A flying school needs an upright, tube-bodied electric drone with two rotors turning opposite ways on one axis. It flies with inert ballast aboard, so that pupils learn how a loaded aircraft behaves. The ballast stays fixed: nothing in it opens, releases or is wired. Staff must be able to see that it is solid without dismantling it, and to remove it in balanced steps with hand tools.

Two people carry the drone to a grass field in a case, set it up, fly it and change batteries between flights. They must be able to tell its heading from a distance. It has to find its position by satellite and keep a radio link to the ground.

| Need | Target or limit |
|---|---|
| Ballast with its holders | 1.2 kg |
| Ballast removal steps | 300 g at most |
| Take-off mass | 9 kg at most |
| Hover, loaded | 0.24 h |
| Full thrust over weight | 1.25 at least |
| Supply, to suit the school's chargers | 22.2 V, six lithium-ion cells in series |
| Case, inside | 300 × 300 × 1,000 mm |
| Stands without tipping | on a 20° slope |
| Landing load | 3 g, shared by all feet |
| Battery change | 3 minutes, no tools |
| Air temperature | −10 to 60 °C |
| Volume | 120 a year |
| Works cost | €6,000 at most |

The maker is a small aircraft workshop with CNC machines, sheet-metal and welding benches, composite lay-up, printers and an electronics bench. Its suppliers cover castings, forgings, mouldings, extrusions, sheet work, circuit boards and standard parts.

The designer's answer:

**What the flight asks for**

I size for 7.8 kg, or 76.5 N. Two 580 mm rotors sweep the same 0.264 m², and the ideal hover power is 76.5^1.5 / √(2 × 1.225 × 0.264) = 830 W. Allowing for blade, motor and controller losses, I estimate 1.45 kW from the battery. For 0.24 h that is 348 Wh.

A 480 mm rotor would need about 1.45 × 580/480 = 1.75 kW, and would empty a 400 Wh pack in 0.23 h. A larger rotor saves power, but its blades have to hang beside the body in the case. At 580 mm the lower blades already reach down to the tops of the leg brackets.

The pack is 22.2 V, 18 Ah: 400 Wh in 2.15 kg. A three-parallel pack of the same cells holds 300 Wh, which is too little. A second pack on board would bring the aircraft to 9.95 kg, over the limit. So one pack flies and is changed quickly.

A 3 g landing puts 230 N on the feet, 57 N on each of four.

**Two ring motors round a mast that stands still**

Concentric shafts driven from the body would need bearings inside each other, and a third, fixed tube to carry the antenna. Instead each rotor has its own frameless ring motor round a fixed stainless shaft, 20 mm outside and 14 mm inside. The leads from the body run up the bore, and no slip ring is needed.

**Steering by tilting the motors**

Blades that feather under swashplates need a bearing in each root that rocks once a turn under the full pull of the blade. I tilt the whole motor instead. Each sits on a two-axis gimbal, and the plate that carries the stator also takes the steering links. The blades then need only a fold hinge and a free lag hinge.

Two servos between the gimbals tilt the upper plate. Two tie rods copy the tilt to the lower one, which saves two servos and keeps the rotors nearly parallel. The controller holds the tilt within 15°.

- **Servos:** 2.2 N m on an 18 mm horn, acting at 41 mm on the plate, gives 5 N m; the 3.5 N m peak gives 8. The need comes from blades that trail the hub. One degree costs a rotor 2 × 1.25 kN × 0.058 m × sin 1° = 2.5 N m, so 5 N m covers about one degree on both rotors at once. The tilt rate this allows has to be tested.
- **Motors:** I estimate 1.3 N m each in hover at 4,200 rpm. At 5,000 rpm that becomes 1.3 × (5,000/4,200)² = 1.84 N m, against 1.9 rated. The margin is thin, and air at −10 °C would raise the need to 2.0, so the controllers must cap the lasting torque at 1.9.
- **Gimbal pins:** 2.9 N m of peak motor torque over two pins at 19 mm is 76 N each. With both servos at their peak, two links push with 194 N each and two tie rods with about 97 N each. With the thrust, a bronze bush then sees up to about 330 N.

**Keeping the motor's fits when hot**

The bell turns on two 50 × 65 × 7 bearings. An aluminium bell at 120 °C would outgrow their 65 mm steel rings by 11 × 10⁻⁶ × 65 × 100 = 0.07 mm, more than the 0.033 mm of the tightest fit. The bell is therefore C45 steel, nickel plated. The tilt plate, gimbals and blade ring are 7075 aluminium. At 120 °C the plate outgrows the 50 mm inner rings by 0.055 mm; whether the bearings' C4 clearance covers this must still be worked out.

**Blades that throw themselves out**

A blade weighs about 31 g, centred 160 mm from the axis. At 5,000 rpm it pulls 0.031 × 0.16 × 524², or about 1.35 kN. With its grip, the fold pin sees an estimated 1.75 kN, which is 29 MPa on a 6 × 10 mm PTFE-lined bush. Spin throws the blades out, and a stop 5° above the hub's plane limits them. At rest they hang.

Hand-laid carbon would be lighter, but 480 blades a year would carry that labour against the €6,000. I mould them in PPS with 40 % glass, which also repeats their weight closely.

**Changing the battery from above**

A side door would cut the tube where it carries the legs, and the bottom holds sensors. So the whole rotor head lifts off after its four thumb screws. Two keys turn it into line before its blind-mate plugs meet, and no lead has to be undone. The battery stands in a keyed cradle under a latch and comes out by its handle.

The pack makes 65² × 0.009 = 38 W. A 40 mm fan draws air through the pod's floor and blows it up through the pack and out of twenty 6 mm holes.

**Body, legs and ballast**

The body is phenolic laminate tube, 100 mm outside with a 2 mm wall. Aluminium of the same size would add about 260 g. Turned 6061 rings take the screws.

Plumb legs would tip the aircraft at about 7°, so the legs splay 41°. A foot's 57.4 N acts 274 mm outboard of its pivot: 15.7 N m. A hand-tight M5 screw cannot hold that by friction, so a tail on each leg fitting bears on its bracket with at least 1 kN. The wing screw then carries the hinge, clamps just enough to hold the leg's own weight in flight, and frees the leg for packing. Two neighbouring legs wear green sleeves to show the heading.

The ballast is solid HDPE in eight windowed shells under a round plate. They stand in opposite pairs, so a pair comes off without upsetting the balance. Two opposite gaps leave room for the radio antenna and the bulkhead's screws.

**Processes at 120 a year**

Shells and holders needed once or twice per aircraft are sintered from nylon powder, without tools. The 960 ballast shells justify a mould, with 1° of draft and one slide. Metal pieces are turned or milled, with cross holes drilled in jigs.

Motors, bearings, servos, ball links, speed controllers, battery, fan, radio, computer, receiver and plugs are bought.

**Leads that move or come apart**

Power leads leave the shaft by one 10 × 26 mm window and signal leads by two 7 mm holes. Three slack phase leads reach each tilting stator. A 15-core harness runs down a duct beside the battery, with a spare turn so that the lower bulkhead can be drawn out.

**Order of assembly and service**

Plate, cradle and lower tube go on the coupling first, then the bulkhead with pod and boards, the ballast, the upper tube and the legs. The head is built separately: shaft into cap, lower motor, decks with controllers and servos, shroud, upper motor, antenna. The blades come last. Later, the shroud halves come off sideways to free the servos and controllers. The top ring lifts out with the battery guide, duct and harness.

**Check against the brief**

- Ballast 1.2 kg: met. Four pairs of shells at 0.245 kg and the round plate at 0.23 kg make 1.21 kg.
- Seen to be solid: open. The windows show the ballast's face, not its core; a cross hole at each window must lay that bare.
- Steps of 300 g: met, about 250 g a pair.
- Take-off mass: met, 7.8 kg of 9 kg.
- Hover 0.24 h: to be tested. It needs 348 of 400 Wh, and about 374 in 60 °C air.
- Thrust 1.25: not yet met in hot air. (5,000/4,200)² gives 1.4 in 15 °C air, but × 288/333 only 1.23 at 60 °C. The top speed must rise to about 5,050 rpm there, with the blades' pull worked out afresh and the thrust tested.
- 22.2 V, six cells: met.
- Case: met with legs off and blades hanging, 235 mm wide and 837 mm long.
- 20° slope: met by calculation, about 30° with the centre of mass estimated at 430 mm.
- 3 g landing: to be tested. The leg spigot sees 161 MPa and the lower bracket screw about 600 N; the laminate round the screws is unproven.
- Battery change: no tools needed; the time is to be tested, with the cap's four screws.
- −10 to 60 °C: not yet met. The pack ends about 10 K above the air, but nearly 12 K at 60 °C, where hover takes 70 A and heats it with 44 W. That is past its cells' 70 °C, so it needs a stronger fan. The power board's heat at a lasting 120 A in 60 °C air is still to be measured.
- Heading, satellite position and radio link: green legs, receiver and radio are fitted; sight, reach and the compass, about 75 mm above a motor's magnets, are to be tested.
- Volume and works cost: not costed, which must be done before release. Tool-free nylon parts, moulded blades and two servos in place of four serve the cost.

Weak spots; the first and third are still to be mended in the model below and hold up its release:

- With two thumb screws the mast's first bending mode is estimated at 68 to 165 Hz, depending on how the cap seats between them, and the rotors turn at 70 to 84 Hz. Four screws therefore hold the cap, to seat it alike every time. That alone could leave the mode near 165 Hz, and two-bladed rotors also shake the mast at twice their speed, 140 to 168 Hz. Resonance could bring the aircraft down, so before any flight the mode must be measured on the first aircraft, and the shaft's stiffness changed until it lies well inside the gap from 84 to 140 Hz.
- Open motors and vents mean no flying in rain.
- Hanging blades can strike a thumb screw, a leg bracket or the other rotor at the start, even with the plates level: the screws' wings reach 58 mm from the axis, where the blades hang, the lower blades' tips hang 2.5 mm below the brackets' tops, and the upper blades hang 52 mm down over the lower ones. With the plates about 14° off level the lower blades strike the cap's rim too, so round knobs and lower brackets alone don't cure it. Before release screws, brackets and cap must be made to clear the hanging blades, at a tilt that has still to be set. At each start the flight board levels the plates, the crew check them by eye, and the upper rotor turns alone and slowly until its blades stand out; whether that parts the blades cleanly has to be tested.
- The load on the pre-charge resistors depends on the controllers' capacitance, which must be confirmed.

design.py (build123d, millimetres) builds the pieces and their assembly, and ends with product, the parts list, where each made piece names the folder of its shop programs. Its other words: bodies: what moves as one, the first standing still; joins: how the copies of a body hold; joints: a tree, each at 0 in the pose drawn; stops: copies that meet at the end of a range; loops: pins that close a linkage; cables: drawn only; order: each copy with the way it comes from, and how far; show: about six seconds of the product at work; yearly: how many are made in a year; spec: the ratings, loads, sizes and flows of such a product; drives: what moves each axis; balances: it walks, flies, swims or balances; tolerances: datums, sizes and fits that matter, by piece. Part 1 of 4:

FILE: design.py
"""Coaxial dual-rotor tube UAV: two ring motors on gimbals round one fixed mast, tilted together by two servos.

The drum round the lower tube is a fixed, inert outer shape: closed bays with solid plastic ballast, and no moving part.
"""

import math
from collections import namedtuple

from build123d import *


# ---------------------------------------------------------------- body
TUBE_R, TUBE_WALL = 50, 2
SPIGOT_R = TUBE_R - TUBE_WALL - 0.1  # leaves a glue gap
Z_BULKHEAD, Z_DRUM, Z_UPPER_TUBE, Z_CAP = 145, 255, 299, 511
QUARTERS = (0, 90, 180, 270)
DIAGONALS = (45, 135, 225, 315)
TOP_SCREW_Z = (492.5, 472.5)
LOW_SCREW_Z, LOW_SCREW_AZ = 180, (135, 315)  # in the drum's two gaps
RING_FLANGE, RING_BORE_R, RING_TAB, RING_DEPTH, RING_PILOT = 9.5, 40, 16, 45, 3
KEYWAY_W, KEYWAY_FLOOR, KEYWAY_CORNER = 28, 46, 3.2  # turns the head over its plugs
LEG_RING_BORE_R, LEG_RING_RIM = 43, 6.5
COUPLING_SPIGOT, COUPLING_BORE_R, SHELF_T, SHELF_BORE_R = 19, 46.4, 4, 34
DOWEL_D, DOWEL_SEAT, DOWEL_L = 2, 1.98, 6
TUBE_DOWEL_AZ, TUBE_DOWEL_Z = 78, (309, 246)  # they clock both tubes on the coupling while the glue sets
OUTLET_D, OUTLET_AZ, OUTLET_Z = 6, range(25, 66, 10), range(471, 502, 10)  # for the battery's cooling air
FLOOR_T, BULKHEAD_H, BULKHEAD_BORE_R = 3, 41, 44.5
CAP_R, CAP_H, NECK_R, NECK_TOP, CAP_BORE_R = 53, 13, 13, 81, 7.5
NECK_SCREW_Z, NECK_SCREW_AZ = (562, 582), (0, 180)
THUMB_R, THUMB_AZ = 44, (-6, 174, 90, 270)
SOCKET_AT, SOCKET_FACE = (33, 195), 21
BUTTON_AT, BUTTON_FACE = (29, 255), 15
CAP_THREAD, TERMINAL_DEPTH = (12, 1), 14  # M12 x 1 for both

# ---------------------------------------------------------------- mast
SHAFT_R, SHAFT_BORE_R, SLIP = 10, 7, 0.025
Z_SHAFT, SHAFT_COLLAR_R, SHAFT_COLLAR_L = 550, 11, 16
Z_LOWER, Z_UPPER = 627, 768  # the gimbals' centres
Z_MIDDLE = (Z_LOWER + Z_UPPER) / 2
HUB_BAND, HUB_R, HUB_FLAT, HUB_COLLAR_R, HUB_SCREW = 4, 16, 15.4, NECK_R, 27
Z_SHAFT_TOP = Z_UPPER + HUB_BAND - 0.5
MAST_R, MAST_BORE_R, MAST_THREAD, Z_ANTENNA = 7, 5.5, 16, 822
ANTENNA_R, ANTENNA_H, DOME_R, DOME_H, RECEIVER_SHELF = 28, 29, 21.5, 13, 25
WINDOW_AZ, WINDOW_W, WINDOW_L, Z_WINDOW = 180, 10, 26, 695  # the power leads' way out of the shaft, sealed with silicone after wiring
SIGNAL_WAY_AZ, SIGNAL_WAY_D, SIGNAL_RISE = (90, 270), 7, 14.5  # the ways of the two throttle leads, above and below the middle, bedded in silicone like the window
Z_SIGNAL_WAY = (Z_MIDDLE + SIGNAL_RISE, Z_MIDDLE - SIGNAL_RISE)
DOME_MARK, DOME_MARK_D, DOME_MARK_DEPTH = (24, 305), 3.5, 0.6  # a dimple in the brim; the compass is bonded in with its arrow under it
ANTENNA_BORE_R = 4.3  # passes the receiver's plug

# ---------------------------------------------------------------- gimbal and motor, measured outward from the gimbal's centre
PIN_D, PIN_SEAT, PIN_L, BUSH_D, BUSH_BORE, BUSH_L, BUSH_FLANGE = 4, 3.98, 12, 6, 4.05, 5, 1
GIMBAL_R, GIMBAL_BORE_R, GIMBAL_H, GIMBAL_FLAT = 22.5, 17, 10, 0.5
PLATE_R, PLATE_BACK, PLATE_FACE, PLATE_BORE_R, PLATE_TOP = 45, -11, -8, 23, 24
PLATE_FLAT = GIMBAL_R - GIMBAL_FLAT + BUSH_FLANGE + 0.1
POST_R, POST_W, POST_END, BEAD = (28.5, 35.5), 9, -19, 1
BALL_SEAT, BALL_NOTCH_W, BALL_NOTCH_CORNER = 35, 12, 3.2  # the rim is notched for each ball link
STATOR_BORE_R, STATOR_R, STATOR_FOOT, STACK, SLOTS, MAGNETS = 29, 41, -5.5, 9, 24, 28
CAN_R, CAN_L, MAGNET_L, AIR_GAP = 45.5, 12, 10, 0.4  # the magnets lie level with the stator
BEARING_BORE_R, BEARING_R, BEARING_W, BEARING_FOOT = 25, 32.5, 7, 7  # 6810
BEARING_TOP = BEARING_FOOT + 2 * BEARING_W
# The bell is steel, so it grows as the bearings and the magnet ring do, and its fits hold from -10 C to 120 C.
# The standing inner rings slip on, the turning outer ones are 0.001 to 0.033 tight; the clearance of C4 leaves room for that
INNER_SEAT_R, OUTER_SEAT_R = BEARING_BORE_R - 0.008, BEARING_R - 0.012  # the middles of g6 and N6
RING_SEAT = BEARING_TOP + 0.1  # the blade ring is screwed down on the bell, just clear of the outer rings
NUT_PITCH, NUT_R = 0.75, 29
BELL_R, BELL_FOOT, BELL_CEILING, BELL_TOP, BELL_SPIGOT_R, BELL_LIP_R = 47, 2, 6, 17, 41, 31
MAGNET_SEAT_R, STATOR_SEAT_R = CAN_R - 0.04, STATOR_BORE_R - 0.02  # the bell is shrunk on, and lets go only if it is 57 K hotter than the ring; the stator is bonded
# The bell's spokes pump air in at the plate, through the windings, and out of the seam under the blade ring
BELL_VENT_R, BELL_VENT_CORNER, SPOKE_W, AIR_SEAM = (34.5, 45.3), 3.2, 6, 1.5
ROTOR_RING_R, ROTOR_RING_BORE_R, ROTOR_TOP, ROTOR_RECESS_R, ROTOR_RECESS, ROTOR_STEP_R, ROTOR_STEP = 46, 31, 24.5, 41.5, 0.5, 33, 2
ROTOR_SCREW_R, ROTOR_SCREW_AZ = 37.5, [22.5 + 45 * k for k in range(8)]
DRIVE_PIN_R, DRIVE_PIN_AZ, DRIVE_PIN_OUT = 44.2, ROTOR_SCREW_AZ[::4], 1.5  # two dowels in spokes carry the magnet ring's torque
RING_SLOT_AZ, RING_SLOT = 217, (6, 4, 1)  # a shallow slot beside one screw: length between centres, width, depth
PHASE_R, PHASE_AZ, VENT_AZ = 38.5, (216, 225, 234), range(15, 360, 30)  # the vents cool the windings
TILT = (17.5, 19.5)  # what an axis of the upper and of the lower gimbal reaches with both servos at their ends
ROLL, PITCH = 5, 13

# ---------------------------------------------------------------- blades
FOLD_R, FOLD_H, LUG_W, LUG_GAP, LUG_FOOT, LUG_WALL, LUG_END = 58, 19.5, 17.8, 10.2, 14.5, 50, 64
NOTCH_FLOOR, NOTCH_END = 20, 45
TONGUE_W, GRIP_HALF, GRIP_R, GRIP_L = 10, 6, 10, 23
# The blade flaps on a dry PTFE-lined bush: 1.25 kN in hover is 21 MPa on it, 1.75 kN at 5,000 rpm 29 MPa. It is bonded, so that the eye bears no hoop stress
FOLD_PIN_D, FOLD_BUSH_D, FOLD_BUSH_L, FOLD_BUSH_SEAT = 6, 8, 10, 8.05
FOLD_SHOULDER, FOLD_THREAD = LUG_W + 0.2, (4, 6.5)  # the fold nut seats on the shoulder
# The lag hinge is free and greased. Its friction is 0.3 N m in hover, against 0.66 N m a degree from the spin, so a blade flies within half a degree of straight
ROOT_PIN_D, ROOT_HEAD, ROOT_SINK, ROOT_PLAY = 5, (10, 1), (10.2, 1.1), 0.1
ROOT_PIN_L, ROOT_THREAD, ROOT_WASHER = 11, 7, 0.5  # the bolt ends 0.1 proud of the far cheek, so its screw can't squeeze the cheeks
HEEL, TAIL, TAIL_UNDER, UP_STOP = 7.5, 12.5, 1.6, 5
ROOT_R, ROOT_T, ROOT_HOLE = 12.5, 4.4, 10  # 1.35 kN at 5,000 rpm gives 60 MPa at the hole's edge, of 150 at 60 C
BLADE_EDGE, ROTOR_R = 0.8, 290  # the edge is a land
BLADE_L = ROTOR_R - FOLD_R - GRIP_L
# from the root bolt: distance, leading edge, trailing edge, thickness, pitch, how far the root has become an aerofoil
BLADE_ROWS = [(ROOT_R, ROOT_R, ROOT_R, ROOT_T, 0, 0), (30, 14.5, 29.5, 4.2, 15, 0.85), (40, 15, 30, 4, 16, 1), (70, 14.5, 26, 3.6, 15.5, 1),
              (120, 13, 20, 2.9, 13, 1), (170, 11.5, 15, 2.3, 11, 1), (BLADE_L, 10, 11, 1.9, 9.5, 1)]
# The pair lifts 7.8 kg at about 4,200 rpm and 1.3 N m each, and 1.4 times that at 5,000 rpm
UPPER_PHASE, LOWER_PHASE = -45, -41
HANGS = (76, 96.6, 72, 104)
LAGS = (5, -7, -1, -3)

# ---------------------------------------------------------------- steering
BALL_R, BALL_H, BALL_D, BALL_FACE, EYE_L, EYE_THREAD = 41, -13, 7, 3.5, 18, 9  # M3 ball links
DECK_T, DECK_GAP, DECK_HALF, DECK_ARM, DECK_SCREW_AZ = 7, 41, 21, 9, (0, 90)
SERVO_Y, SERVO_BACK, SERVO_HOLES, SERVO_TAB, SERVO_DROP, HORN = 22, 3, (10, 48), 2.5, 10, 18  # standard servo
# These horn angles tilt both plates 15 degrees each way. The controller keeps the tilt within that cone, and levels the plates before it starts the rotors
SERVO_SWING, BALL_SWING = (-40, 32), 75
Z_SERVO = Z_MIDDLE - SERVO_DROP
Z_DECKS = (Z_MIDDLE - DECK_GAP / 2 - DECK_T, Z_MIDDLE + DECK_GAP / 2)
HUB_L = Z_DECKS[0] - Z_LOWER
SERVO_AZ, TIE_AZ, ESC_AZ = (0, 270), (180, 90), (135, 225)
SERVO_LINK = Z_UPPER + BALL_H - Z_SERVO
TIE_LINK = Z_UPPER - Z_LOWER + 2 * BALL_H + 1  # 1 over the level length, which makes the plates parallel at both ends of their tilt
ROD_D, ROD_THREAD, ROD_SHOWN = 4, 11, 3.5  # the thread outside the rod end takes the jam nut and the trim
# Each speed controller stands in a slot of both decks and slides out radially. Its sizes run outward from the shaft, across toward the other one, and from its middle toward its motor
ESC_BACK, ESC_FRONT, ESC_T, ESC_H, ESC_CORNER, ESC_PLAY = 14.5, 49.5, 20, 70, 3, 0.2
ESC_ARM_END, ESC_ARM, ESC_SCREW = 45, (19, 22), 13.5  # its two ears bear on the ends of the decks' arms, which widen outward
TIE_WAY_R, TIE_WAY_D = 38, 24  # a round bay between those arms clears the pitch tie rod and its jam nuts with both servos at their ends
POWER_PLUG_SIZE, POWER_PLUG_AT, POWER_NOSE, POWER_POLE = (14, 10, 21), (21, 13), 10, 5.5  # XT90; where its back lies
PHASE_PLUG_SIZE, PHASE_PLUG_AT, PHASE_NOSE, PHASE_PITCH = (19, 8, 8), (24.5, 4.5), 8, 6
PLUG_GRIP = 0.04
SIGNAL_SOCKET, SIGNAL_SOCKET_AT, SIGNAL_SOCKET_Z, SIGNAL_NOSE = (8, 6, 10), (43.5, -13), (5.5, -5.5), 6  # for throttle and servo
SHROUD_R, SHROUD_WALL, SHROUD_H = 54, 2, 70
SHROUD_AZ, SHROUD_SEAM, SHROUD_TONGUE = 45, 0.2, (9, 1.4, 50)  # two like halves
SHROUD_RIB_AZ, SHROUD_RIB = 18, (4, 6)  # a lug inside the rim of each half: how far it stands out, and its width
SHROUD_SCREW = (DECK_HALF - DECK_ARM / 2, 42)

# ---------------------------------------------------------------- battery and boards
BATTERY_R, BATTERY_H, CRADLE_FLOOR, CRADLE_H, CRADLE_SCREW_R = 37, 225, 3, 25, 42
BATTERY_PLAY, BATTERY_KEY = 0.45, (4, 2)  # the rib that runs in the battery's groove: width and height
HANDLE, AIR_WAY_R = (8, 46, 19), 20  # the battery's handle, and how far its air channels reach
CELL_D, CELL_RING_R, CELL_RING, CELL_WALL = 21.4, 24.9, 7, 0.5  # a layer is a ring of seven 21700 cells round an eighth
LATCH_AZ, LATCH_W, LATCH_T, LATCH_BARB, LATCH_PLAY, LATCH_DROP = 225, 18, (4.4, 2.6), 1.2, 0.3, 10.5  # the arm tapers; its barb lies so far under the battery's top
FAN_W, FAN_H, FAN_EYE, FAN_PITCH, FAN_BOSS = 40, 20, 38, 32, 3  # 40 mm fan
FAN_HOLES = [(x * FAN_PITCH / 2, y * FAN_PITCH / 2) for x, y in ((1, 1), (-1, 1), (-1, -1), (1, -1))]
PAD_R, PAD_MOUTH, PAD_T, PAD_GAP = (26, 35), 36, 3, 2  # a pad at each end of the battery takes up its length and the landing
Z_SHELF = Z_DRUM - COUPLING_SPIGOT + SHELF_T
Z_FAN = Z_SHELF - FAN_BOSS
Z_BATTERY_TOP = Z_SHELF + CRADLE_FLOOR + PAD_GAP + BATTERY_H
STANDOFF, STACK_POST, BOARD_POST, BOARD_PITCH = 25, 15, 10, 30.5
# Radio and flight board ride on the dampers together, 50 g in all: 35 Hz upright and 16 Hz sideways, well under the rotors' 70 Hz
DAMPER_D, DAMPER = 8, 12
BOARD_HOLES = [(x * BOARD_PITCH / 2, y * BOARD_PITCH / 2) for x, y in ((1, 1), (-1, 1), (-1, -1), (1, -1))]
POWER_R, POWER_T, FLIGHT_W, FLIGHT_T = 38, 2, 50, 1.6
Z_POWER = Z_CAP + RING_FLANGE - STANDOFF - POWER_T
Z_RADIO = Z_BULKHEAD + STACK_POST + DAMPER
Z_FLIGHT = Z_RADIO + FLIGHT_T + BOARD_POST
STACK_TURN = 45
PLUG_AT, PLUG_SIZE, PLUG_TOWER, TOWER_WALL = (28, 0), (12, 25, 21.5), 14, 2  # 7 mm poles
PLUG_PINS, PLUG_PIN_HOLE = [(PLUG_AT[0], PLUG_AT[1] + side * 6) for side in (1, -1)], 5.2  # plus and minus
THERMISTOR_PINS, SIGNAL_PIN_HOLE = [(PLUG_AT[0] + 4.8, PLUG_AT[1] + side) for side in (1, -1)], 0.8
ESC_PADS = (((-4, -11), (4, -11)), ((-11, -4), (-11, 4)))  # plus and minus of each speed controller
POWER_PLUGS = {"receiver": (-3, 0), "upper signal": (-4.2, 12), "lower signal": (4.2, 12), "switch": (-21, -24), "charger": (24.5, -17)}
HARNESS = ["+5V", "+5V", "GND", "TEMP_RETURN", "TEMP", "SDA", "SCL", "GNSS_TX", "GNSS_RX", "SERVO2", "SERVO1", "ESC2", "ESC1", "GND", "GND"]  # its cores
HARNESS_D, HARNESS_R, HARNESS_AZ, FLIGHT_PLUG, FAN_PLUG = 4, 40.8, 135, 21.3, (8, -21.5)
HARNESS_WAY, HARNESS_WAY_FLOOR = 22, 44.5  # a notch in the coupling's shelf passes the harness with its plug
DUCT_W, DUCT_FACE, DUCT_BACK, DUCT_MOUTH, DUCT_ENTRY, DUCT_PLAY = 10, 37.7, 42.4, 3.4, 35, 0.3  # the harness snaps into the duct from behind
# The harness ends in a floating socket in the tube; a plug under an ear of the power board enters it as the head goes on
HARNESS_PLUG_R, HARNESS_PLUG, HARNESS_SOCKET, EAR_W, EAR_END = 43.2, (4.4, 17, 9), (6.4, 21, 16), 21, 45.5
HARNESS_PINS = [tuple(Vector(HARNESS_PLUG_R + x, y).rotate(Axis.Z, HARNESS_AZ))[:2] for y in range(-7, 8, 2) for x in (-1, 1)]  # 2 mm pitch
Z_GUIDE, GUIDE_WALL, GUIDE_BASE, GUIDE_COLLAR, GUIDE_SHELF, SHELF_WEB = Z_CAP - RING_DEPTH, 1.6, 3, 10, 8, 2
GUIDE_SCREW_R, GUIDE_SCREW_AZ, GUIDE_SCREW_SINK, GUIDE_BOSS = 44.3, (108, 162, 288, 342), (6, 8), (3.2, 11)
RETAINER_R, RETAINER_WALL, RETAINER_FLOOR, KEY_T, KEY_END = RING_BORE_R - 0.3, 1.4, 2.5, 2.6, 43
FLOOR_EYE_R, FLOOR_WAY_R, FLOOR_WAY_D = 10, 34, 16  # cable ways in the bulkhead
RADIO_W, COMPUTER_H = 42, 14
COMPUTER_HOLES = [(x * 28, y * 10) for x, y in ((1, 1), (-1, 1), (-1, -1), (1, -1))]
JACK_AZ, Z_JACK, JACK_D, JACK_PITCH, JACK_SLOT = 315, 154, 6.35, 0.706, 11  # SMA, 1/4-36

# ---------------------------------------------------------------- pod
POD_R, POD_WALL, POD_ROUND, POD_NECK_R, Z_POD, Z_POD_SEAM, Z_POD_SHOULDER, Z_POD_WAIST = 46, 2, 7, 32, 35, 72, 86, 117
POD_SCREW_R, POD_SCREW_AZ, POD_TOP_SCREW_R = 39.5, (60, 150, 240, 330), 39.5
POD_FLOOR, INLET_R, INLET_D, INLET_AZ = 3, 27, 9, [a + turn for a in QUARTERS for turn in (10, 70)]  # for the battery's cooling air
BUMPER_D, BUMPER_H, BUMPER_AZ = 10, 8, [a + 40 for a in QUARTERS]  # in a hard landing they meet the ground before the legs' spigots reach 400 MPa
SENSOR_HOLES, SENSOR_POST, SENSOR_EYE = ((-14, 0), (14, 0)), 8, 18

# ---------------------------------------------------------------- legs
LEG_AZ, SLEEVED = QUARTERS, (180, 270)
LEG_PIVOT_R, Z_LEG_PIVOT, LEG_SPLAY, PIVOT_RISE = 78, 331, 41, 5  # the pivot lies above this point of the leg's axis
LEG_D, LEG_BORE, SLEEVE_D, SLEEVE_SPAN = 12, 10, 14, (40, 400)
BRACKET_W, BRACKET_GAP, BRACKET_EYE, BRACKET_SEAT, BRACKET_PAD = 18, 8.2, 8, 53.5, 63
BRACKET_SCREW_Z, BRACKET_Z = (368, 353), (343, 378)
FITTING_W, FITTING_FLAT, FITTING_COLLAR, FITTING_SPIGOT, FITTING_TAIL, FITTING_ROOT = 8.1, 11, 16, 40, 24, 0.6
FOOT_R, FOOT_L, FOOT_SOLE, FOOT_ROUND = 9.5, 24, 6, 5
SIN_SPLAY, COS_SPLAY = math.sin(math.radians(LEG_SPLAY)), math.cos(math.radians(LEG_SPLAY))
LEG_L = (Z_LEG_PIVOT - FOOT_ROUND - (FOOT_R - FOOT_ROUND) * SIN_SPLAY) / COS_SPLAY + FOOT_ROUND  # pivot to sole

# ---------------------------------------------------------------- drum
DRUM_R, DRUM_T = 107.5, 3
BAY_AZ = [-9 + 36 * k for k in (0, 1, 2, 3, 5, 6, 7, 8)]
BAY_CIRCLE, BAY_R, BAY_WALL, Z_BAY, Z_BAY_SHELF = 75, 22.5, 2, 107, 132
BAY_DRAFT, BAY_BOSS_R, BAY_BOSS_L, BAY_RIB = 1, 2.1, 8, 1.8
BAY_SCREW_R, BAY_WINDOW = (52.6, 101.5), (27, 150, 235)
MARK_CIRCLE, MARK_R, MARK_W, MARK_DEPTH, MARK_HOLE = 78, 23, 1, 0.4, (19, 17)
BLOCK_X, BLOCK_W, BLOCK_H, BLOCK_EAR, BLOCK_SCREW = (98, 117), 23, 18, 2, (109, 15.2)
BALLAST_R, BALLAST_NECK_R, BALLAST_H, BAY_FLOOR = 17.5, 5, 132, 2.5
CLIP_AT, CLIP_FLOOR, SPARE_HOLE_AT = (62, 5), 3.5, (60, 323)

# ---------------------------------------------------------------- holes
COARSE = {2.5: 0.45, 3: 0.5, 4: 0.7, 5: 0.8}
CLEAR = {2.2: 2.5, 2.5: 2.9, 2.9: 3.3, 3: 3.4, 4: 4.5, 5: 5.5}
PILOT = {2.2: 1.7, 2.9: 2.3}
SINK, SUNK = 6.72, 0.2  # for an M3 countersunk head, and how far it lies under a face that something else covers
RUN_OUT = 3  # pitches of drilled hole under a blind thread
BASE, HANG = (Align.CENTER, Align.CENTER, Align.MIN), (Align.CENTER, Align.CENTER, Align.MAX)
UP, DOWN = (0, 0, 1), (0, 0, -1)
Bore = namedtuple("Bore", "at along d depth kind sink pitch", defaults=("drill", 0, None))  # kind: drill, ream, tap, blind tap


def polar(r, azimuth, z=0):
    return Vector(r * math.cos(math.radians(azimuth)), r * math.sin(math.radians(azimuth)), z)


def radial(r, azimuth, z, *size, **more):
    return Bore(polar(r, azimuth, z), polar(-1, azimuth), *size, **more)


def drill(bores):
    """Cuts these holes in the piece that is being built."""
    for bore in bores:
        with Locations(Plane(bore.at, z_dir=-Vector(bore.along))):
            with Locations((0, 0, 0.6)):
                Cylinder(bore.d / 2, bore.depth + 0.6, align=HANG, mode=Mode.SUBTRACT)
            if bore.kind == "blind tap":
                core, floor = (bore.d - COARSE[bore.d]) / 2, bore.depth + RUN_OUT * COARSE[bore.d]
                Cylinder(core, floor, align=HANG, mode=Mode.SUBTRACT)
                with Locations((0, 0, -floor)):
                    Cone(0, core, 0.6 * core, align=HANG, mode=Mode.SUBTRACT)
            if bore.sink:
                Cone(0, bore.sink / 2, bore.sink / 2, align=HANG, mode=Mode.SUBTRACT)


def outline(points, plane=Plane.XY):
    """A face through points. A third number rounds that corner; a negative one chamfers it."""
    corners = []
    for before, (x, y, *size), after in zip(points[-1:] + points[:-1], points, points[1:] + points[:1]):
        here = Vector(x, y)
        back, on = ((Vector(p[:2]) - here).normalized() for p in (before, after))
        if not size:
            corners.append([here])
        elif size[0] < 0:
            corners.append([here - back * size[0], here - on * size[0]])
        else:
            angle = math.radians(back.get_angle(on)) / 2
            leg, rise = size[0] / math.tan(angle), size[0] / math.sin(angle) - size[0]
            corners.append([here + back * leg, here + (back + on).normalized() * rise, here + on * leg])
    with BuildSketch(plane) as sketch:
        with BuildLine():
            for corner, following in zip(corners, corners[1:] + corners[:1]):
                if len(corner) > 1:
                    (Line if len(corner) == 2 else ThreePointArc)(*corner)
                Line(corner[-1], following[0])
        make_face()
    return sketch.sketch


def half(points):
    """The half section (radius, height) of a round piece."""
    return outline(points, Plane.XZ)


def band(inner, outer, low, high):
    return half([(inner, low), (outer, low), (outer, high), (inner, high)])


def round_corners(sketch, places, radius):
    fillet([sketch.vertices().sort_by_distance((*p, 0))[0] for p in places], radius)


# ================================================================ body
UPPER_TUBE_L, LOWER_TUBE_L = Z_CAP - Z_UPPER_TUBE, Z_DRUM - DRUM_T - Z_BULKHEAD
UPPER_TUBE_HOLES = ([radial(TUBE_R, a, z - Z_UPPER_TUBE, CLEAR[4], 4) for a in QUARTERS for z in TOP_SCREW_Z + BRACKET_SCREW_Z]
                    + [radial(TUBE_R, a, z - Z_UPPER_TUBE, OUTLET_D, 4) for a in OUTLET_AZ for z in OUTLET_Z]
                    + [radial(TUBE_R, TUBE_DOWEL_AZ, TUBE_DOWEL_Z[0] - Z_UPPER_TUBE, DOWEL_D + 0.1, 4)])
LOWER_TUBE_HOLES = ([radial(TUBE_R, a - JACK_AZ, LOW_SCREW_Z - Z_BULKHEAD, CLEAR[3], 4) for a in LOW_SCREW_AZ]
                    + [radial(TUBE_R, TUBE_DOWEL_AZ - JACK_AZ, TUBE_DOWEL_Z[1] - Z_BULKHEAD, DOWEL_D + 0.1, 4)])


def tube(length, holes):
    with BuildPart() as piece:
        revolve(band(TUBE_R - TUBE_WALL, TUBE_R, 0, length), Axis.Z)
        drill(holes)
    return piece.part


def make_upper_tube():
    return tube(UPPER_TUBE_L, UPPER_TUBE_HOLES)


def make_lower_tube():
    with BuildPart() as piece:
        add(tube(LOWER_TUBE_L, LOWER_TUBE_HOLES))
        with BuildSketch(Plane((0, 0, 0), x_dir=UP, z_dir=(1, 0, 0))):  # the bulkhead slides out with its antenna jack
            SlotCenterToCenter(2 * (Z_JACK - Z_BULKHEAD), JACK_SLOT)
        extrude(amount=TUBE_R + 1, mode=Mode.SUBTRACT)
    return piece.part


TOP_RING = [(THUMB_R, -RING_DEPTH), (SPIGOT_R, -RING_DEPTH, -0.8), (SPIGOT_R, 0), (TUBE_R, 0), (TUBE_R, RING_FLANGE, -1),
            (RING_BORE_R, RING_FLANGE, -1), (RING_BORE_R, -RING_PILOT, -0.8), (THUMB_R, -RING_PILOT)]
TOP_RING_HOLES = ([radial(SPIGOT_R, a, z - Z_CAP, 4, 5, "tap") for a in QUARTERS for z in TOP_SCREW_Z]
                  + [Bore(polar(THUMB_R, a, RING_FLANGE), DOWN, 5, 7.5, "blind tap") for a in THUMB_AZ])
GUIDE_SCREWS = [Bore(polar(GUIDE_SCREW_R, a, RING_FLANGE), DOWN, CLEAR[2.9], RING_FLANGE + RING_PILOT + 0.5) for a in GUIDE_SCREW_AZ]


def make_top_ring():
    with BuildPart() as ring:
        revolve(half(TOP_RING), Axis.Z)
        with BuildSketch(Plane.XY.offset(-RING_PILOT)):  # the skirt is cut away to four tabs
            Circle(TUBE_R)
            Rectangle(3 * TUBE_R, RING_TAB, mode=Mode.SUBTRACT)
            Rectangle(RING_TAB, 3 * TUBE_R, mode=Mode.SUBTRACT)
        extrude(amount=-RING_DEPTH, mode=Mode.SUBTRACT)
        with BuildSketch():
            with PolarLocations(KEYWAY_FLOOR / 2, 1, HARNESS_AZ):
                RectangleRounded(KEYWAY_FLOOR, KEYWAY_W, KEYWAY_CORNER)
        extrude(amount=RING_FLANGE, both=True, mode=Mode.SUBTRACT)
        drill(TOP_RING_HOLES + GUIDE_SCREWS + [Bore(bore.at, DOWN, *GUIDE_SCREW_SINK) for bore in GUIDE_SCREWS])
    return ring.part


Z_LEG_RING, LEG_RING_H = BRACKET_SCREW_Z[1] - LEG_RING_RIM, BRACKET_SCREW_Z[0] - BRACKET_SCREW_Z[1] + 2 * LEG_RING_RIM
LEG_RING = [(LEG_RING_BORE_R, 0, -0.8), (SPIGOT_R, 0, -0.3), (SPIGOT_R, LEG_RING_H, -0.8), (LEG_RING_BORE_R, LEG_RING_H, -0.8)]
LEG_RING_HOLES = [radial(SPIGOT_R, a, z - Z_LEG_RING, 4, 6, "tap") for a in LEG_AZ for z in BRACKET_SCREW_Z]


def make_leg_ring():
    with BuildPart() as ring:
        revolve(half(LEG_RING), Axis.Z)
        drill(LEG_RING_HOLES)
    return ring.part


COUPLING_H = Z_UPPER_TUBE - Z_DRUM
COUPLING_TOP = Z_LEG_RING - Z_DRUM  # the leg ring stands on the upper spigot
COUPLING = [(SHELF_BORE_R, -COUPLING_SPIGOT, -0.5), (SPIGOT_R, -COUPLING_SPIGOT, -0.6), (SPIGOT_R, 0), (TUBE_R, 0), (TUBE_R, COUPLING_H), (SPIGOT_R, COUPLING_H),
            (SPIGOT_R, COUPLING_TOP, -0.3), (COUPLING_BORE_R, COUPLING_TOP), (COUPLING_BORE_R, Z_SHELF - Z_DRUM), (SHELF_BORE_R, Z_SHELF - Z_DRUM)]
COUPLING_RECESS = (TUBE_R - 1.6, 3, COUPLING_H - 3)  # saves weight
COUPLING_HOLES = ([Bore(polar(CRADLE_SCREW_R, a, -COUPLING_SPIGOT), UP, 3, SHELF_T + 0.5, "tap") for a in QUARTERS]
                  + [radial(SPIGOT_R, TUBE_DOWEL_AZ, z - Z_DRUM, DOWEL_SEAT, 2.5, "ream") for z in TUBE_DOWEL_Z])


def make_coupling():
    with BuildPart() as coupling:
        revolve(half(COUPLING), Axis.Z)
        revolve(band(SHELF_BORE_R, *COUPLING_RECESS), Axis.Z, mode=Mode.SUBTRACT)
        with BuildSketch(Plane.XY.offset(-COUPLING_SPIGOT)):
            with PolarLocations(HARNESS_WAY_FLOOR / 2, 1, HARNESS_AZ):
                RectangleRounded(HARNESS_WAY_FLOOR, HARNESS_WAY, KEYWAY_CORNER)
        extrude(amount=SHELF_T, mode=Mode.SUBTRACT)
        drill(COUPLING_HOLES)
    return coupling.part


STACK_SPOTS = [Vector(x, y).rotate(Axis.Z, STACK_TURN) for x, y in BOARD_HOLES]
BULKHEAD = [(TUBE_R, -FLOOR_T, -0.5), (TUBE_R, 0), (SPIGOT_R, 0), (SPIGOT_R, BULKHEAD_H, -0.8), (BULKHEAD_BORE_R, BULKHEAD_H, -0.5), (BULKHEAD_BORE_R, 0), (FLOOR_EYE_R, 0), (FLOOR_EYE_R, -FLOOR_T)]
BULKHEAD_RECESS = (FLOOR_EYE_R, COUPLING_BORE_R, 14, 31)  # between the jack and the screws; saves weight
BULKHEAD_HOLES = ([radial(SPIGOT_R, a, LOW_SCREW_Z - Z_BULKHEAD, 3, 4.5, "tap") for a in LOW_SCREW_AZ]
                  + [radial(SPIGOT_R, JACK_AZ, Z_JACK - Z_BULKHEAD, JACK_D, 4.5, "tap", pitch=JACK_PITCH)]
                  + [Bore((x, y, -FLOOR_T), UP, 3, FLOOR_T + 0.5, "tap") for x, y in COMPUTER_HOLES]
                  + [Bore(at - (0, 0, FLOOR_T), UP, CLEAR[3], FLOOR_T + 0.5, sink=SINK + 2 * SUNK) for at in STACK_SPOTS]
                  + [Bore(polar(POD_TOP_SCREW_R, a, -FLOOR_T), UP, CLEAR[2.9], FLOOR_T + 0.5) for a in QUARTERS]
                  + [Bore(polar(FLOOR_WAY_R, a, -FLOOR_T), UP, FLOOR_WAY_D, FLOOR_T + 0.5) for a in DIAGONALS])


def make_bulkhead():
    with BuildPart() as bulkhead:
        revolve(half(BULKHEAD), Axis.Z)
        revolve(band(*BULKHEAD_RECESS), Axis.Z, mode=Mode.SUBTRACT)
        drill(BULKHEAD_HOLES)
    return bulkhead.part


SHAFT_SOCKET = Z_CAP + NECK_TOP - Z_SHAFT
CAP = [(TUBE_R + 0.1, 0, -0.6), (CAP_R, 0, -0.4), (CAP_R, CAP_H, 4), (36, CAP_H, 8), (18, 24, 10), (NECK_R, 35, 15), (NECK_R, NECK_TOP, -0.5),
       (SHAFT_R, NECK_TOP, -0.5), (SHAFT_R, NECK_TOP - SHAFT_SOCKET), (CAP_BORE_R, NECK_TOP - SHAFT_SOCKET), (CAP_BORE_R, RING_FLANGE, -1.5), (TUBE_R + 0.1, RING_FLANGE)]
CAP_SEATS = [(polar(*SOCKET_AT), SOCKET_FACE), (polar(*BUTTON_AT), BUTTON_FACE)]
CAP_HOLES = ([radial(NECK_R, a, z - Z_CAP, CLEAR[3], 4) for a in NECK_SCREW_AZ for z in NECK_SCREW_Z]
             + [Bore(polar(THUMB_R, a, CAP_H), DOWN, CLEAR[5], 4) for a in THUMB_AZ]
             + [Bore((x, y, RING_FLANGE), UP, 3, 6, "blind tap") for x, y in BOARD_HOLES])


def make_cap():
    with BuildPart() as cap:
        revolve(half(CAP), Axis.Z)
        for at, d in CAP_SEATS:
            with Locations(at + (0, 0, CAP_H)):
                Cylinder(d / 2, 20, align=BASE, mode=Mode.SUBTRACT)
                Cylinder(CAP_THREAD[0] / 2, CAP_H, align=HANG, mode=Mode.SUBTRACT)
        drill(CAP_HOLES)
    return cap.part


CUP_R = BATTERY_R + BATTERY_PLAY
CRADLE_FIN = [(CUP_R + 1, CRADLE_H - 12), (COUPLING_BORE_R - 0.4, CRADLE_H - 4), (COUPLING_BORE_R - 0.4, CRADLE_H + 14), (COUPLING_BORE_R - 1.6, CRADLE_H + 14), (CUP_R + 1, CRADLE_H)]


def key_rib(foot, top):
    """The side view of a pointed rib for the battery's groove."""
    side = BATTERY_KEY[0] / 2
    return outline([(-side, foot), (side, foot), (side, top - 3), (0.5, top), (-0.5, top), (-side, top - 3)], Plane.YZ.offset(BATTERY_R - BATTERY_KEY[1]))


def make_cradle():
    """The cup that the battery stands in, over the fan. Fins lead the battery in; the rib turns its socket under the plug."""
    with BuildPart() as cradle:
        revolve(half([(0, 0), (BATTERY_R + 2, 0), (BATTERY_R + 2, CRADLE_H), (CUP_R, CRADLE_H, -1), (CUP_R, CRADLE_FLOOR), (0, CRADLE_FLOOR)]), Axis.Z)
        with BuildSketch():
            with PolarLocations(CRADLE_SCREW_R - 1.5, 4):
                SlotCenterToCenter(3, 7.6)
            with PolarLocations(CRADLE_SCREW_R, 4):
                Circle(CLEAR[3] / 2, mode=Mode.SUBTRACT)
        extrude(amount=2)
        for azimuth in range(0, 360, 45):
            extrude(outline(CRADLE_FIN, Plane.XZ.rotated((0, 0, azimuth + 22.5))), amount=0.8, both=True)
        extrude(key_rib(CRADLE_FLOOR, CRADLE_H - 3), amount=BATTERY_KEY[1] + 1)
        with BuildSketch():
            RectangleRounded(FAN_W + 2, FAN_W + 2, 5)
        extrude(amount=-FAN_BOSS)
        Cylinder(FAN_EYE / 2, 4 * CRADLE_FLOOR, mode=Mode.SUBTRACT)
        with PolarLocations(DUCT_FACE - DUCT_PLAY, 1, HARNESS_AZ):  # holds the foot of the harness duct
            Box(10, DUCT_W + 2 * DUCT_PLAY, CRADLE_H, align=(Align.MIN, Align.CENTER, Align.MIN), mode=Mode.SUBTRACT)
        with Locations(Rot(0, 0, HARNESS_AZ) * Pos(BATTERY_R - 2, 0, CRADLE_FLOOR)):
            Box(4, DUCT_W + 2 * DUCT_PLAY, CRADLE_H, align=(Align.MIN, Align.CENTER, Align.MIN), mode=Mode.SUBTRACT)
        drill([Bore((x, y, -FAN_BOSS), UP, PILOT[2.9], FAN_BOSS + CRADLE_FLOOR) for x, y in FAN_HOLES])
    return cradle.part


GUIDE_R, GUIDE_H = RING_BORE_R + 0.1, RING_DEPTH - RING_PILOT
GUIDE = [(CUP_R, -GUIDE_COLLAR, -0.6), (CUP_R + GUIDE_BASE, -GUIDE_COLLAR), (CUP_R + GUIDE_BASE, -GUIDE_BASE, 1), (SPIGOT_R - GUIDE_WALL, -GUIDE_BASE, 1), (SPIGOT_R - GUIDE_WALL, -GUIDE_COLLAR),
         (SPIGOT_R, -GUIDE_COLLAR, -0.6), (SPIGOT_R, 0), (GUIDE_R + GUIDE_WALL, 0), (GUIDE_R + GUIDE_WALL, GUIDE_H), (GUIDE_R, GUIDE_H, -0.5), (GUIDE_R, 5), (CUP_R, 0)]
LATCH_END, LATCH_TIP, LATCH_ROOT = Z_BATTERY_TOP - LATCH_DROP - Z_GUIDE, BATTERY_R - LATCH_BARB, GUIDE_H - 6
LATCH = [(GUIDE_R + LATCH_T[0], GUIDE_H), (GUIDE_R, GUIDE_H, -0.5), (GUIDE_R, LATCH_END + 9.5), (LATCH_TIP, LATCH_END + 1.5), (LATCH_TIP, LATCH_END), (GUIDE_R + LATCH_T[1], LATCH_END)]
SOCKET_FLOAT, SOCKET_NECK, SOCKET_FLANGE = 0.25, (4, 16), 1.5
AIR_WINDOW_AZ, AIR_WINDOW, Z_AIR_WINDOW = (45, 315), (26, 14), 484


def air_windows(foot):
    """The windows in the wall of a piece that stands at that height."""
    for azimuth in AIR_WINDOW_AZ:
        with BuildSketch(Plane(polar(BATTERY_R - 4, azimuth, Z_AIR_WINDOW - foot), x_dir=polar(1, azimuth + 90), z_dir=polar(1, azimuth))) as window:
            SlotOverall(*AIR_WINDOW)
        yield window.sketch


FORK_FACE, FORK_HALF = HARNESS_PLUG_R - HARNESS_SOCKET[0] / 2 - SOCKET_FLOAT, HARNESS_SOCKET[1] / 2 + SOCKET_FLOAT


def make_harness_duct():
    """A rail with the harness in its back. Its head is bonded under the guide's fork, and its foot stands in the cradle's floor.

    Its face lies just behind the bores of both, so it never carries the battery."""
    foot, side, head, groove = Z_SHELF + 0.5 - Z_GUIDE, DUCT_W / 2, FORK_HALF - 0.2, HARNESS_D / 2 + 0.1
    front = [(side, foot, -2), (side, -GUIDE_COLLAR - 8), (head, -GUIDE_COLLAR - 2), (head, 0)]
    with BuildPart() as duct:
        extrude(outline([(DUCT_FACE, foot, -0.8), (DUCT_BACK, foot), (DUCT_BACK, 0), (FORK_FACE, 0), (FORK_FACE, -GUIDE_COLLAR), (DUCT_FACE, -GUIDE_COLLAR)], Plane.XZ), amount=head, both=True)
        extrude(outline(front + [(-y, *more) for y, *more in front[::-1]], Plane.YZ), amount=TUBE_R, both=True, mode=Mode.INTERSECT)
        with BuildSketch():
            with Locations((HARNESS_R, 0)):
                Circle(groove)
                Rectangle(HARNESS_D, DUCT_MOUTH, align=(Align.MIN, Align.CENTER))
        extrude(amount=foot, mode=Mode.SUBTRACT)
        with Locations((HARNESS_R, 0, 0)):
            Box(HARNESS_D, 2 * groove, DUCT_ENTRY, align=(Align.MIN, Align.CENTER, Align.MAX), mode=Mode.SUBTRACT)
    return duct.part


def make_battery_guide():
    """Carries the top ring's bore on down to the battery, which it centres, keys and latches. A fork in it holds the harness socket.

    It is screwed to the top ring, and the two lift out of the tube with duct and harness once the ring's eight screws are out."""
    channel = Rot(0, 0, HARNESS_AZ)
    outward, inward = (Align.MIN, Align.CENTER, Align.MIN), (Align.MIN, Align.CENTER, Align.MAX)
    with BuildPart() as guide:
        revolve(half(GUIDE), Axis.Z)
        with PolarLocations(GUIDE_R, 4):  # a pair of ribs for each tab of the top ring
            with GridLocations(1, RING_TAB + GUIDE_WALL + 0.4, 1, 2):
                Box(5.5, GUIDE_WALL, GUIDE_COLLAR, align=outward)
        extrude(key_rib(-GUIDE_COLLAR + 1, 0), amount=BATTERY_KEY[1] + 1)
        for window in air_windows(Z_GUIDE):
            extrude(window, amount=10, mode=Mode.SUBTRACT)
        with Locations(Rot(0, 0, LATCH_AZ) * Pos(BATTERY_R - 2, 0, LATCH_ROOT)):
            Box(10, LATCH_W + 2, GUIDE_H + GUIDE_COLLAR, align=inward, mode=Mode.SUBTRACT)
        extrude(outline(LATCH, Plane.XZ.rotated((0, 0, LATCH_AZ))), amount=LATCH_W / 2, both=True)
        with Locations(channel * Pos(FORK_FACE, 0, 0)):
            Box(6, 2 * (FORK_HALF + GUIDE_WALL), GUIDE_SHELF, align=outward)
            with Locations((0, 0, GUIDE_SHELF - SHELF_WEB)):
                Box(10, 2 * FORK_HALF, GUIDE_H, align=inward, mode=Mode.SUBTRACT)
        with Locations(channel * Pos(HARNESS_PLUG_R - SOCKET_NECK[0] / 2 - SOCKET_FLOAT, 0, 0)):
            Box(10, SOCKET_NECK[1] + 2 * SOCKET_FLOAT, GUIDE_SHELF, align=outward, mode=Mode.SUBTRACT)
        with Locations(channel * Pos(BATTERY_R - 2, 0, GUIDE_SHELF)):
            Box(10, KEYWAY_W + 0.2, GUIDE_H, align=outward, mode=Mode.SUBTRACT)
        with Locations(*[polar(GUIDE_SCREW_R, a, GUIDE_H) for a in GUIDE_SCREW_AZ]):
            Cylinder(*GUIDE_BOSS, align=HANG)
        drill([Bore(polar(GUIDE_SCREW_R, a, GUIDE_H), DOWN, PILOT[2.9], GUIDE_BOSS[1] + 1) for a in GUIDE_SCREW_AZ])
    return guide.part


Z_RETAINER = Z_BATTERY_TOP + PAD_GAP
RETAINER_H, RETAINER_POST = Z_CAP + RING_FLANGE - 3 - Z_RETAINER, Z_POWER - Z_RETAINER
KEY_SIDE = KEYWAY_W / 2 - 0.3
KEY = [(KEY_SIDE - KEY_T, 3), (KEY_SIDE - KEY_T + 0.9, 3), (KEY_SIDE, 8), (KEY_SIDE, RETAINER_H), (KEY_SIDE - KEY_T, RETAINER_H)]

def make_retainer():
    """A can round the power board. It pilots the head in the top ring, and its two keys turn it, 30 mm before a plug meets; its floor presses the battery's pad."""
    inner = RETAINER_R - RETAINER_WALL
    with BuildPart() as retainer:
        for side in (1, -1):
            extrude(outline([(side * y, z) for y, z in KEY], Plane.YZ.rotated((0, 0, HARNESS_AZ))), amount=KEY_END, dir=polar(1, HARNESS_AZ))
        revolve(half([(0, 0), (RETAINER_R, 0, -1.5), (RETAINER_R, RETAINER_H), (0, RETAINER_H)]), Axis.Z)
        revolve(half([(0, RETAINER_FLOOR), (inner, RETAINER_FLOOR, 1), (inner, RETAINER_H), (0, RETAINER_H)]), Axis.Z, mode=Mode.SUBTRACT)
        with BuildSketch():  # for the air, the battery's handle and its socket
            Circle(AIR_WAY_R + 0.5)
            RectangleRounded(HANDLE[0] + 3, HANDLE[1] + 3, 2)
            with Locations(PLUG_AT):
                SlotOverall(PLUG_SIZE[1] + 2 * TOWER_WALL + 2, PLUG_SIZE[0] + 2 * TOWER_WALL + 2, rotation=90)
        extrude(amount=RETAINER_FLOOR + 1, mode=Mode.SUBTRACT)
        with Locations(*BOARD_HOLES):
            Cylinder(4.6, RETAINER_POST, align=BASE)
            Cylinder(3.3, RETAINER_POST - 3, align=BASE, mode=Mode.SUBTRACT)
            Cylinder(CLEAR[3] / 2, RETAINER_POST, align=BASE, mode=Mode.SUBTRACT)
        for window in air_windows(Z_RETAINER):
            extrude(window, amount=10, mode=Mode.SUBTRACT)
        with Locations(Rot(0, 0, HARNESS_AZ) * Pos(RETAINER_R, 0, RETAINER_POST - 0.3)):
            Box(10, 2 * (KEY_SIDE - KEY_T), RETAINER_H, align=BASE, mode=Mode.SUBTRACT)
    return retainer.part


def make_battery_pad():
    """A ring that is open at the battery's socket."""
    with BuildPart() as pad:
        with BuildSketch():
            Circle(PAD_R[1])
            Circle(PAD_R[0], mode=Mode.SUBTRACT)
            Rectangle(2 * PAD_R[1], PAD_MOUTH, align=(Align.MIN, Align.CENTER), mode=Mode.SUBTRACT)
        extrude(amount=-PAD_T)
    return pad.part


def make_power_board():
    with BuildPart() as board:
        with BuildSketch() as plan:
            Circle(POWER_R)
            with PolarLocations(EAR_END / 2, 1, HARNESS_AZ):
                Rectangle(EAR_END, EAR_W)
            fillet([corner for corner in plan.vertices() if corner.Y > EAR_W / 2], 1)
            for places, hole in ((BOARD_HOLES, 3.2), (PLUG_PINS, PLUG_PIN_HOLE), (THERMISTOR_PINS + HARNESS_PINS, SIGNAL_PIN_HOLE)):
                with Locations(*places):
                    Circle(hole / 2, mode=Mode.SUBTRACT)
        extrude(amount=POWER_T)
    return board.part


def make_flight_board():
    with BuildPart() as board:
        with BuildSketch():
            RectangleRounded(FLIGHT_W, FLIGHT_W, 4)
            with Locations(*BOARD_HOLES):
                Circle(1.6, mode=Mode.SUBTRACT)
        extrude(amount=FLIGHT_T)
    return board.part


# ================================================================ pod
def make_pod_neck():
    top, waist, shoulder = Z_BULKHEAD - FLOOR_T - Z_POD_SEAM, Z_POD_WAIST - Z_POD_SEAM, Z_POD_SHOULDER - Z_POD_SEAM
    inner, neck = POD_R - POD_WALL, POD_NECK_R - POD_WALL
    with BuildPart() as piece:
        revolve(half([(POD_R, 0), (POD_R, 8, 5), (POD_NECK_R, shoulder, 3), (POD_NECK_R, waist - 5, 3), (POD_R, waist, 3), (POD_R, top), (inner, top),
                      (inner, waist + 1.4), (neck, waist - 3.6), (neck, shoulder - 1.4), (inner, 6.7), (inner, 0)]), Axis.Z)
        with BuildSketch():
            with PolarLocations(POD_SCREW_R + 1, 4, POD_SCREW_AZ[0]):
                SlotCenterToCenter(2, 7)
        extrude(amount=7.5)
        with BuildSketch(Plane.XY.offset(top)):
            with PolarLocations(POD_TOP_SCREW_R + 1, 4):
                SlotCenterToCenter(2, 7)
        extrude(amount=-10)
        drill([Bore(polar(POD_SCREW_R, a), UP, PILOT[2.9], 8) for a in POD_SCREW_AZ])
        drill([Bore(polar(POD_TOP_SCREW_R, a, top), DOWN, PILOT[2.9], 10) for a in QUARTERS])
    return piece.part


def make_pod_cup():
    height, inner = Z_POD_SEAM - Z_POD, POD_R - POD_WALL
    with BuildPart() as cup:
        revolve(half([(SENSOR_EYE / 2, 0), (POD_R, 0, POD_ROUND), (POD_R, height), (inner - 0.3, height), (inner - 0.3, POD_FLOOR, POD_ROUND - POD_WALL), (SENSOR_EYE / 2, POD_FLOOR)]), Axis.Z)
        with BuildSketch(Plane.XY.offset(1)):
            with PolarLocations(POD_SCREW_R + 3, 4, POD_SCREW_AZ[0]):
                SlotCenterToCenter(6, 9.6)
        extrude(amount=height - 1)
        revolve(half([(0, 0), (POD_R, 0, POD_ROUND), (POD_R, height), (0, height)]), Axis.Z, mode=Mode.INTERSECT)
        with Locations(*[polar(POD_SCREW_R, a) for a in POD_SCREW_AZ]):
            Cylinder(3.2, height - 2.5, align=BASE, mode=Mode.SUBTRACT)
            Cylinder(CLEAR[2.9] / 2, height, align=BASE, mode=Mode.SUBTRACT)
        with Locations(*[(x, y, 1) for x, y in SENSOR_HOLES]):
            Cylinder(3, SENSOR_POST - 1, align=BASE)
        drill([Bore((x, y, SENSOR_POST), DOWN, PILOT[2.2], 6) for x, y in SENSOR_HOLES] + [Bore(polar(INLET_R, a), UP, INLET_D, POD_FLOOR) for a in INLET_AZ])
    return cup.part


# ================================================================ mast
SHAFT_L, SHAFT_COLLAR = Z_SHAFT_TOP - Z_SHAFT, (Z_LOWER - HUB_BAND - SHAFT_COLLAR_L - Z_SHAFT, Z_LOWER - HUB_BAND - Z_SHAFT)
SHAFT_SEAT_R = SHAFT_R - SLIP
MAST_THREAD_L, MAST_SOCKET, MAST_CORE_R = 18, 25, (MAST_THREAD - 1) / 2
SHAFT = [(SHAFT_BORE_R, 0, -0.4), (SHAFT_SEAT_R, 0, -0.5), (SHAFT_SEAT_R, SHAFT_COLLAR[0]), (SHAFT_COLLAR_R, SHAFT_COLLAR[0]), (SHAFT_COLLAR_R, SHAFT_COLLAR[1]),
         (SHAFT_SEAT_R, SHAFT_COLLAR[1]), (SHAFT_SEAT_R, SHAFT_L, -0.5), (MAST_CORE_R, SHAFT_L), (MAST_CORE_R, SHAFT_L - MAST_SOCKET), (SHAFT_BORE_R, SHAFT_L - MAST_SOCKET - 0.5)]
SHAFT_SCREWS = ([(a, z) for a in NECK_SCREW_AZ for z in NECK_SCREW_Z] + [(a, z) for z in (Z_LOWER + HUB_SCREW, Z_UPPER - HUB_SCREW) for a in DIAGONALS])
DECK_SCREWS = [(a, z + DECK_T / 2) for z in Z_DECKS for a in DECK_SCREW_AZ]
SHAFT_HOLES = ([radial(SHAFT_R, a, z - Z_SHAFT, 3, 3.7, "tap") for a, z in SHAFT_SCREWS + DECK_SCREWS]
               + [radial(SHAFT_R, a, z - Z_SHAFT, SIGNAL_WAY_D, 5) for a, z in zip(SIGNAL_WAY_AZ, Z_SIGNAL_WAY)])


def make_main_shaft():
    with BuildPart() as shaft:
        revolve(half(SHAFT), Axis.Z)
        with BuildSketch(Plane(polar(4, WINDOW_AZ, Z_WINDOW - Z_SHAFT), x_dir=UP, z_dir=polar(1, WINDOW_AZ))):
            SlotOverall(WINDOW_L, WINDOW_W)
        extrude(amount=SHAFT_R, mode=Mode.SUBTRACT)
        drill(SHAFT_HOLES + [Bore((0, 0, SHAFT_L), DOWN, MAST_THREAD, MAST_THREAD_L + 3)])
    return shaft.part


MAST_L = Z_ANTENNA - Z_SHAFT_TOP
MAST = [(MAST_BORE_R, -MAST_THREAD_L, -0.3), (MAST_THREAD / 2, -MAST_THREAD_L, -0.7), (MAST_THREAD / 2, 0), (SHAFT_R - 0.2, 0), (SHAFT_R - 0.2, 2.5, -0.5), (MAST_R, 2.5, 1),
        (MAST_R, MAST_L, -0.3), (MAST_BORE_R, MAST_L, -0.3)]
MAST_RELIEF = (7.3, MAST_THREAD / 2 + 1, -2, 0)


def make_antenna_mast():
    with BuildPart() as mast:
        revolve(half(MAST), Axis.Z)
        revolve(band(*MAST_RELIEF), Axis.Z, mode=Mode.SUBTRACT)
    return mast.part


ANTENNA_BASE = [(ANTENNA_BORE_R, -10), (MAST_BORE_R - 0.05, -10, -0.4), (MAST_BORE_R - 0.05, 0), (6.3, 0), (6.3, 7, 2), (ANTENNA_R, ANTENNA_H - 1.5), (ANTENNA_R, ANTENNA_H),
                (DOME_R, ANTENNA_H, -0.4), (DOME_R, RECEIVER_SHELF), (15, RECEIVER_SHELF), (15, 19), (ANTENNA_BORE_R, 8.5)]


def make_antenna_base():
    with BuildPart() as base:
        revolve(half(ANTENNA_BASE), Axis.Z)
    return base.part


def make_antenna_dome():
    with BuildPart() as dome:
        revolve(half([(0, DOME_H), (DOME_R, DOME_H - 1, 7), (DOME_R + 0.5, 2.5), (ANTENNA_R, 1.2), (ANTENNA_R, 0), (DOME_R - 0.15, 0), (DOME_R - 0.15, -3, -0.4),
                      (DOME_R - 1.6, -3), (DOME_R - 1.6, DOME_H - 2.5, 5.5), (0, DOME_H - 1.5)]), Axis.Z)
        drill([Bore(polar(*DOME_MARK, 2.1), DOWN, DOME_MARK_D, DOME_MARK_DEPTH)])
    return dome.part


# ================================================================ gimbal and motor
GIMBAL_HUB = [(SHAFT_R, -HUB_L, -0.5), (HUB_COLLAR_R, -HUB_L, -0.4), (HUB_COLLAR_R, -HUB_BAND), (HUB_R, -HUB_BAND, -0.8), (HUB_R, HUB_BAND, -0.8), (SHAFT_R, HUB_BAND, -0.4)]
GIMBAL_HUB_HOLES = ([radial(HUB_FLAT, a, 0, PIN_SEAT, 6.5, "ream") for a in (0, 180)] + [radial(HUB_COLLAR_R, a, -HUB_SCREW, CLEAR[3], 4) for a in DIAGONALS])


def make_gimbal_hub():
    with BuildPart() as hub:
        revolve(half(GIMBAL_HUB), Axis.Z)
        with PolarLocations(HUB_FLAT + 2, 2):
            Box(4, HUB_R, 2 * HUB_BAND + 2, mode=Mode.SUBTRACT)
        drill(GIMBAL_HUB_HOLES)
    return hub.part


GIMBAL_RING_HOLES = [radial(GIMBAL_R - GIMBAL_FLAT * (a in (90, 270)), a, 0, BUSH_D, 7, "ream") for a in QUARTERS]


def make_gimbal_ring():
    with BuildPart() as ring:
        with BuildSketch():
            Circle(GIMBAL_R)
            Rectangle(3 * GIMBAL_R, 2 * (GIMBAL_R - GIMBAL_FLAT), mode=Mode.INTERSECT)
        extrude(amount=GIMBAL_H / 2, both=True)
        with BuildSketch() as bore:
            Circle(GIMBAL_BORE_R)
            Rectangle(2 * (GIMBAL_BORE_R - GIMBAL_FLAT), 3 * GIMBAL_R, mode=Mode.INTERSECT)
            fillet(bore.vertices(), 6)
        extrude(amount=GIMBAL_H, both=True, mode=Mode.SUBTRACT)
        drill(GIMBAL_RING_HOLES)
    return ring.part


PRESS = 0.012  # on the radius
GIMBAL_BUSH = [(BUSH_BORE / 2, -BUSH_L), (BUSH_D / 2 + PRESS, -BUSH_L, -0.3), (BUSH_D / 2 + PRESS, 0), (4, 0), (4, BUSH_FLANGE), (BUSH_BORE / 2, BUSH_FLANGE)]
ROOT_BUSH_L, ROOT_BUSH_R, ROOT_BUSH_BORE = ROOT_T + 0.1, ROOT_HOLE / 2 - 0.05, ROOT_PIN_D + 0.05  # longer than the root is thick, so that only bronze rubs on the cheeks
ROOT_BUSH = [(ROOT_BUSH_BORE / 2, 0), (ROOT_BUSH_R, 0, -0.3), (ROOT_BUSH_R, ROOT_BUSH_L, -0.3), (ROOT_BUSH_BORE / 2, ROOT_BUSH_L)]


def turned(section):
    with BuildPart() as piece:
        revolve(half(section), Axis.Z)
    return piece.part


def make_gimbal_bush():
    return turned(GIMBAL_BUSH)


def make_root_bush():
    return turned(ROOT_BUSH)


FLATS_TOP, FLATS_R, MOUTH = 5, 23.6, (0.9, 2)  # the flared mouth clears the shaft with both servos at their ends
TILT_PLATE = [(POST_R[0], POST_END), (POST_R[1], POST_END), (POST_R[1], PLATE_BACK), (POST_R[1] + 1.5, PLATE_BACK), (PLATE_R, PLATE_FACE - 1.2), (PLATE_R, PLATE_FACE),
              (STATOR_BORE_R + 1.5, PLATE_FACE), (STATOR_BORE_R + 1.5, STATOR_FOOT), (STATOR_SEAT_R, STATOR_FOOT), (STATOR_SEAT_R, BELL_CEILING, -0.3),
              (BEARING_BORE_R + 1.8, BELL_CEILING), (BEARING_BORE_R + 1.8, BEARING_FOOT), (INNER_SEAT_R, BEARING_FOOT), (INNER_SEAT_R, PLATE_TOP, -0.5),
              (PLATE_BORE_R + MOUTH[0], PLATE_TOP), (PLATE_BORE_R, PLATE_TOP - MOUTH[1]), (PLATE_BORE_R, PLATE_BACK), (POST_R[0], PLATE_BACK)]
NUT_RELIEF = (BEARING_BORE_R - 0.55, BEARING_BORE_R + 1, BEARING_TOP - 1.6, BEARING_TOP - 0.1)
TILT_PLATE_HOLES = ([radial(STATOR_BORE_R, a, 0, PIN_SEAT, 7, "ream") for a in (90, 270)] + [radial(BALL_SEAT, a, BALL_H, 3, 7, "tap") for a in QUARTERS]
                    + [Bore(polar(PHASE_R, a, PLATE_FACE), DOWN, 4.5, 3.5) for a in sorted({*PHASE_AZ, *VENT_AZ})])
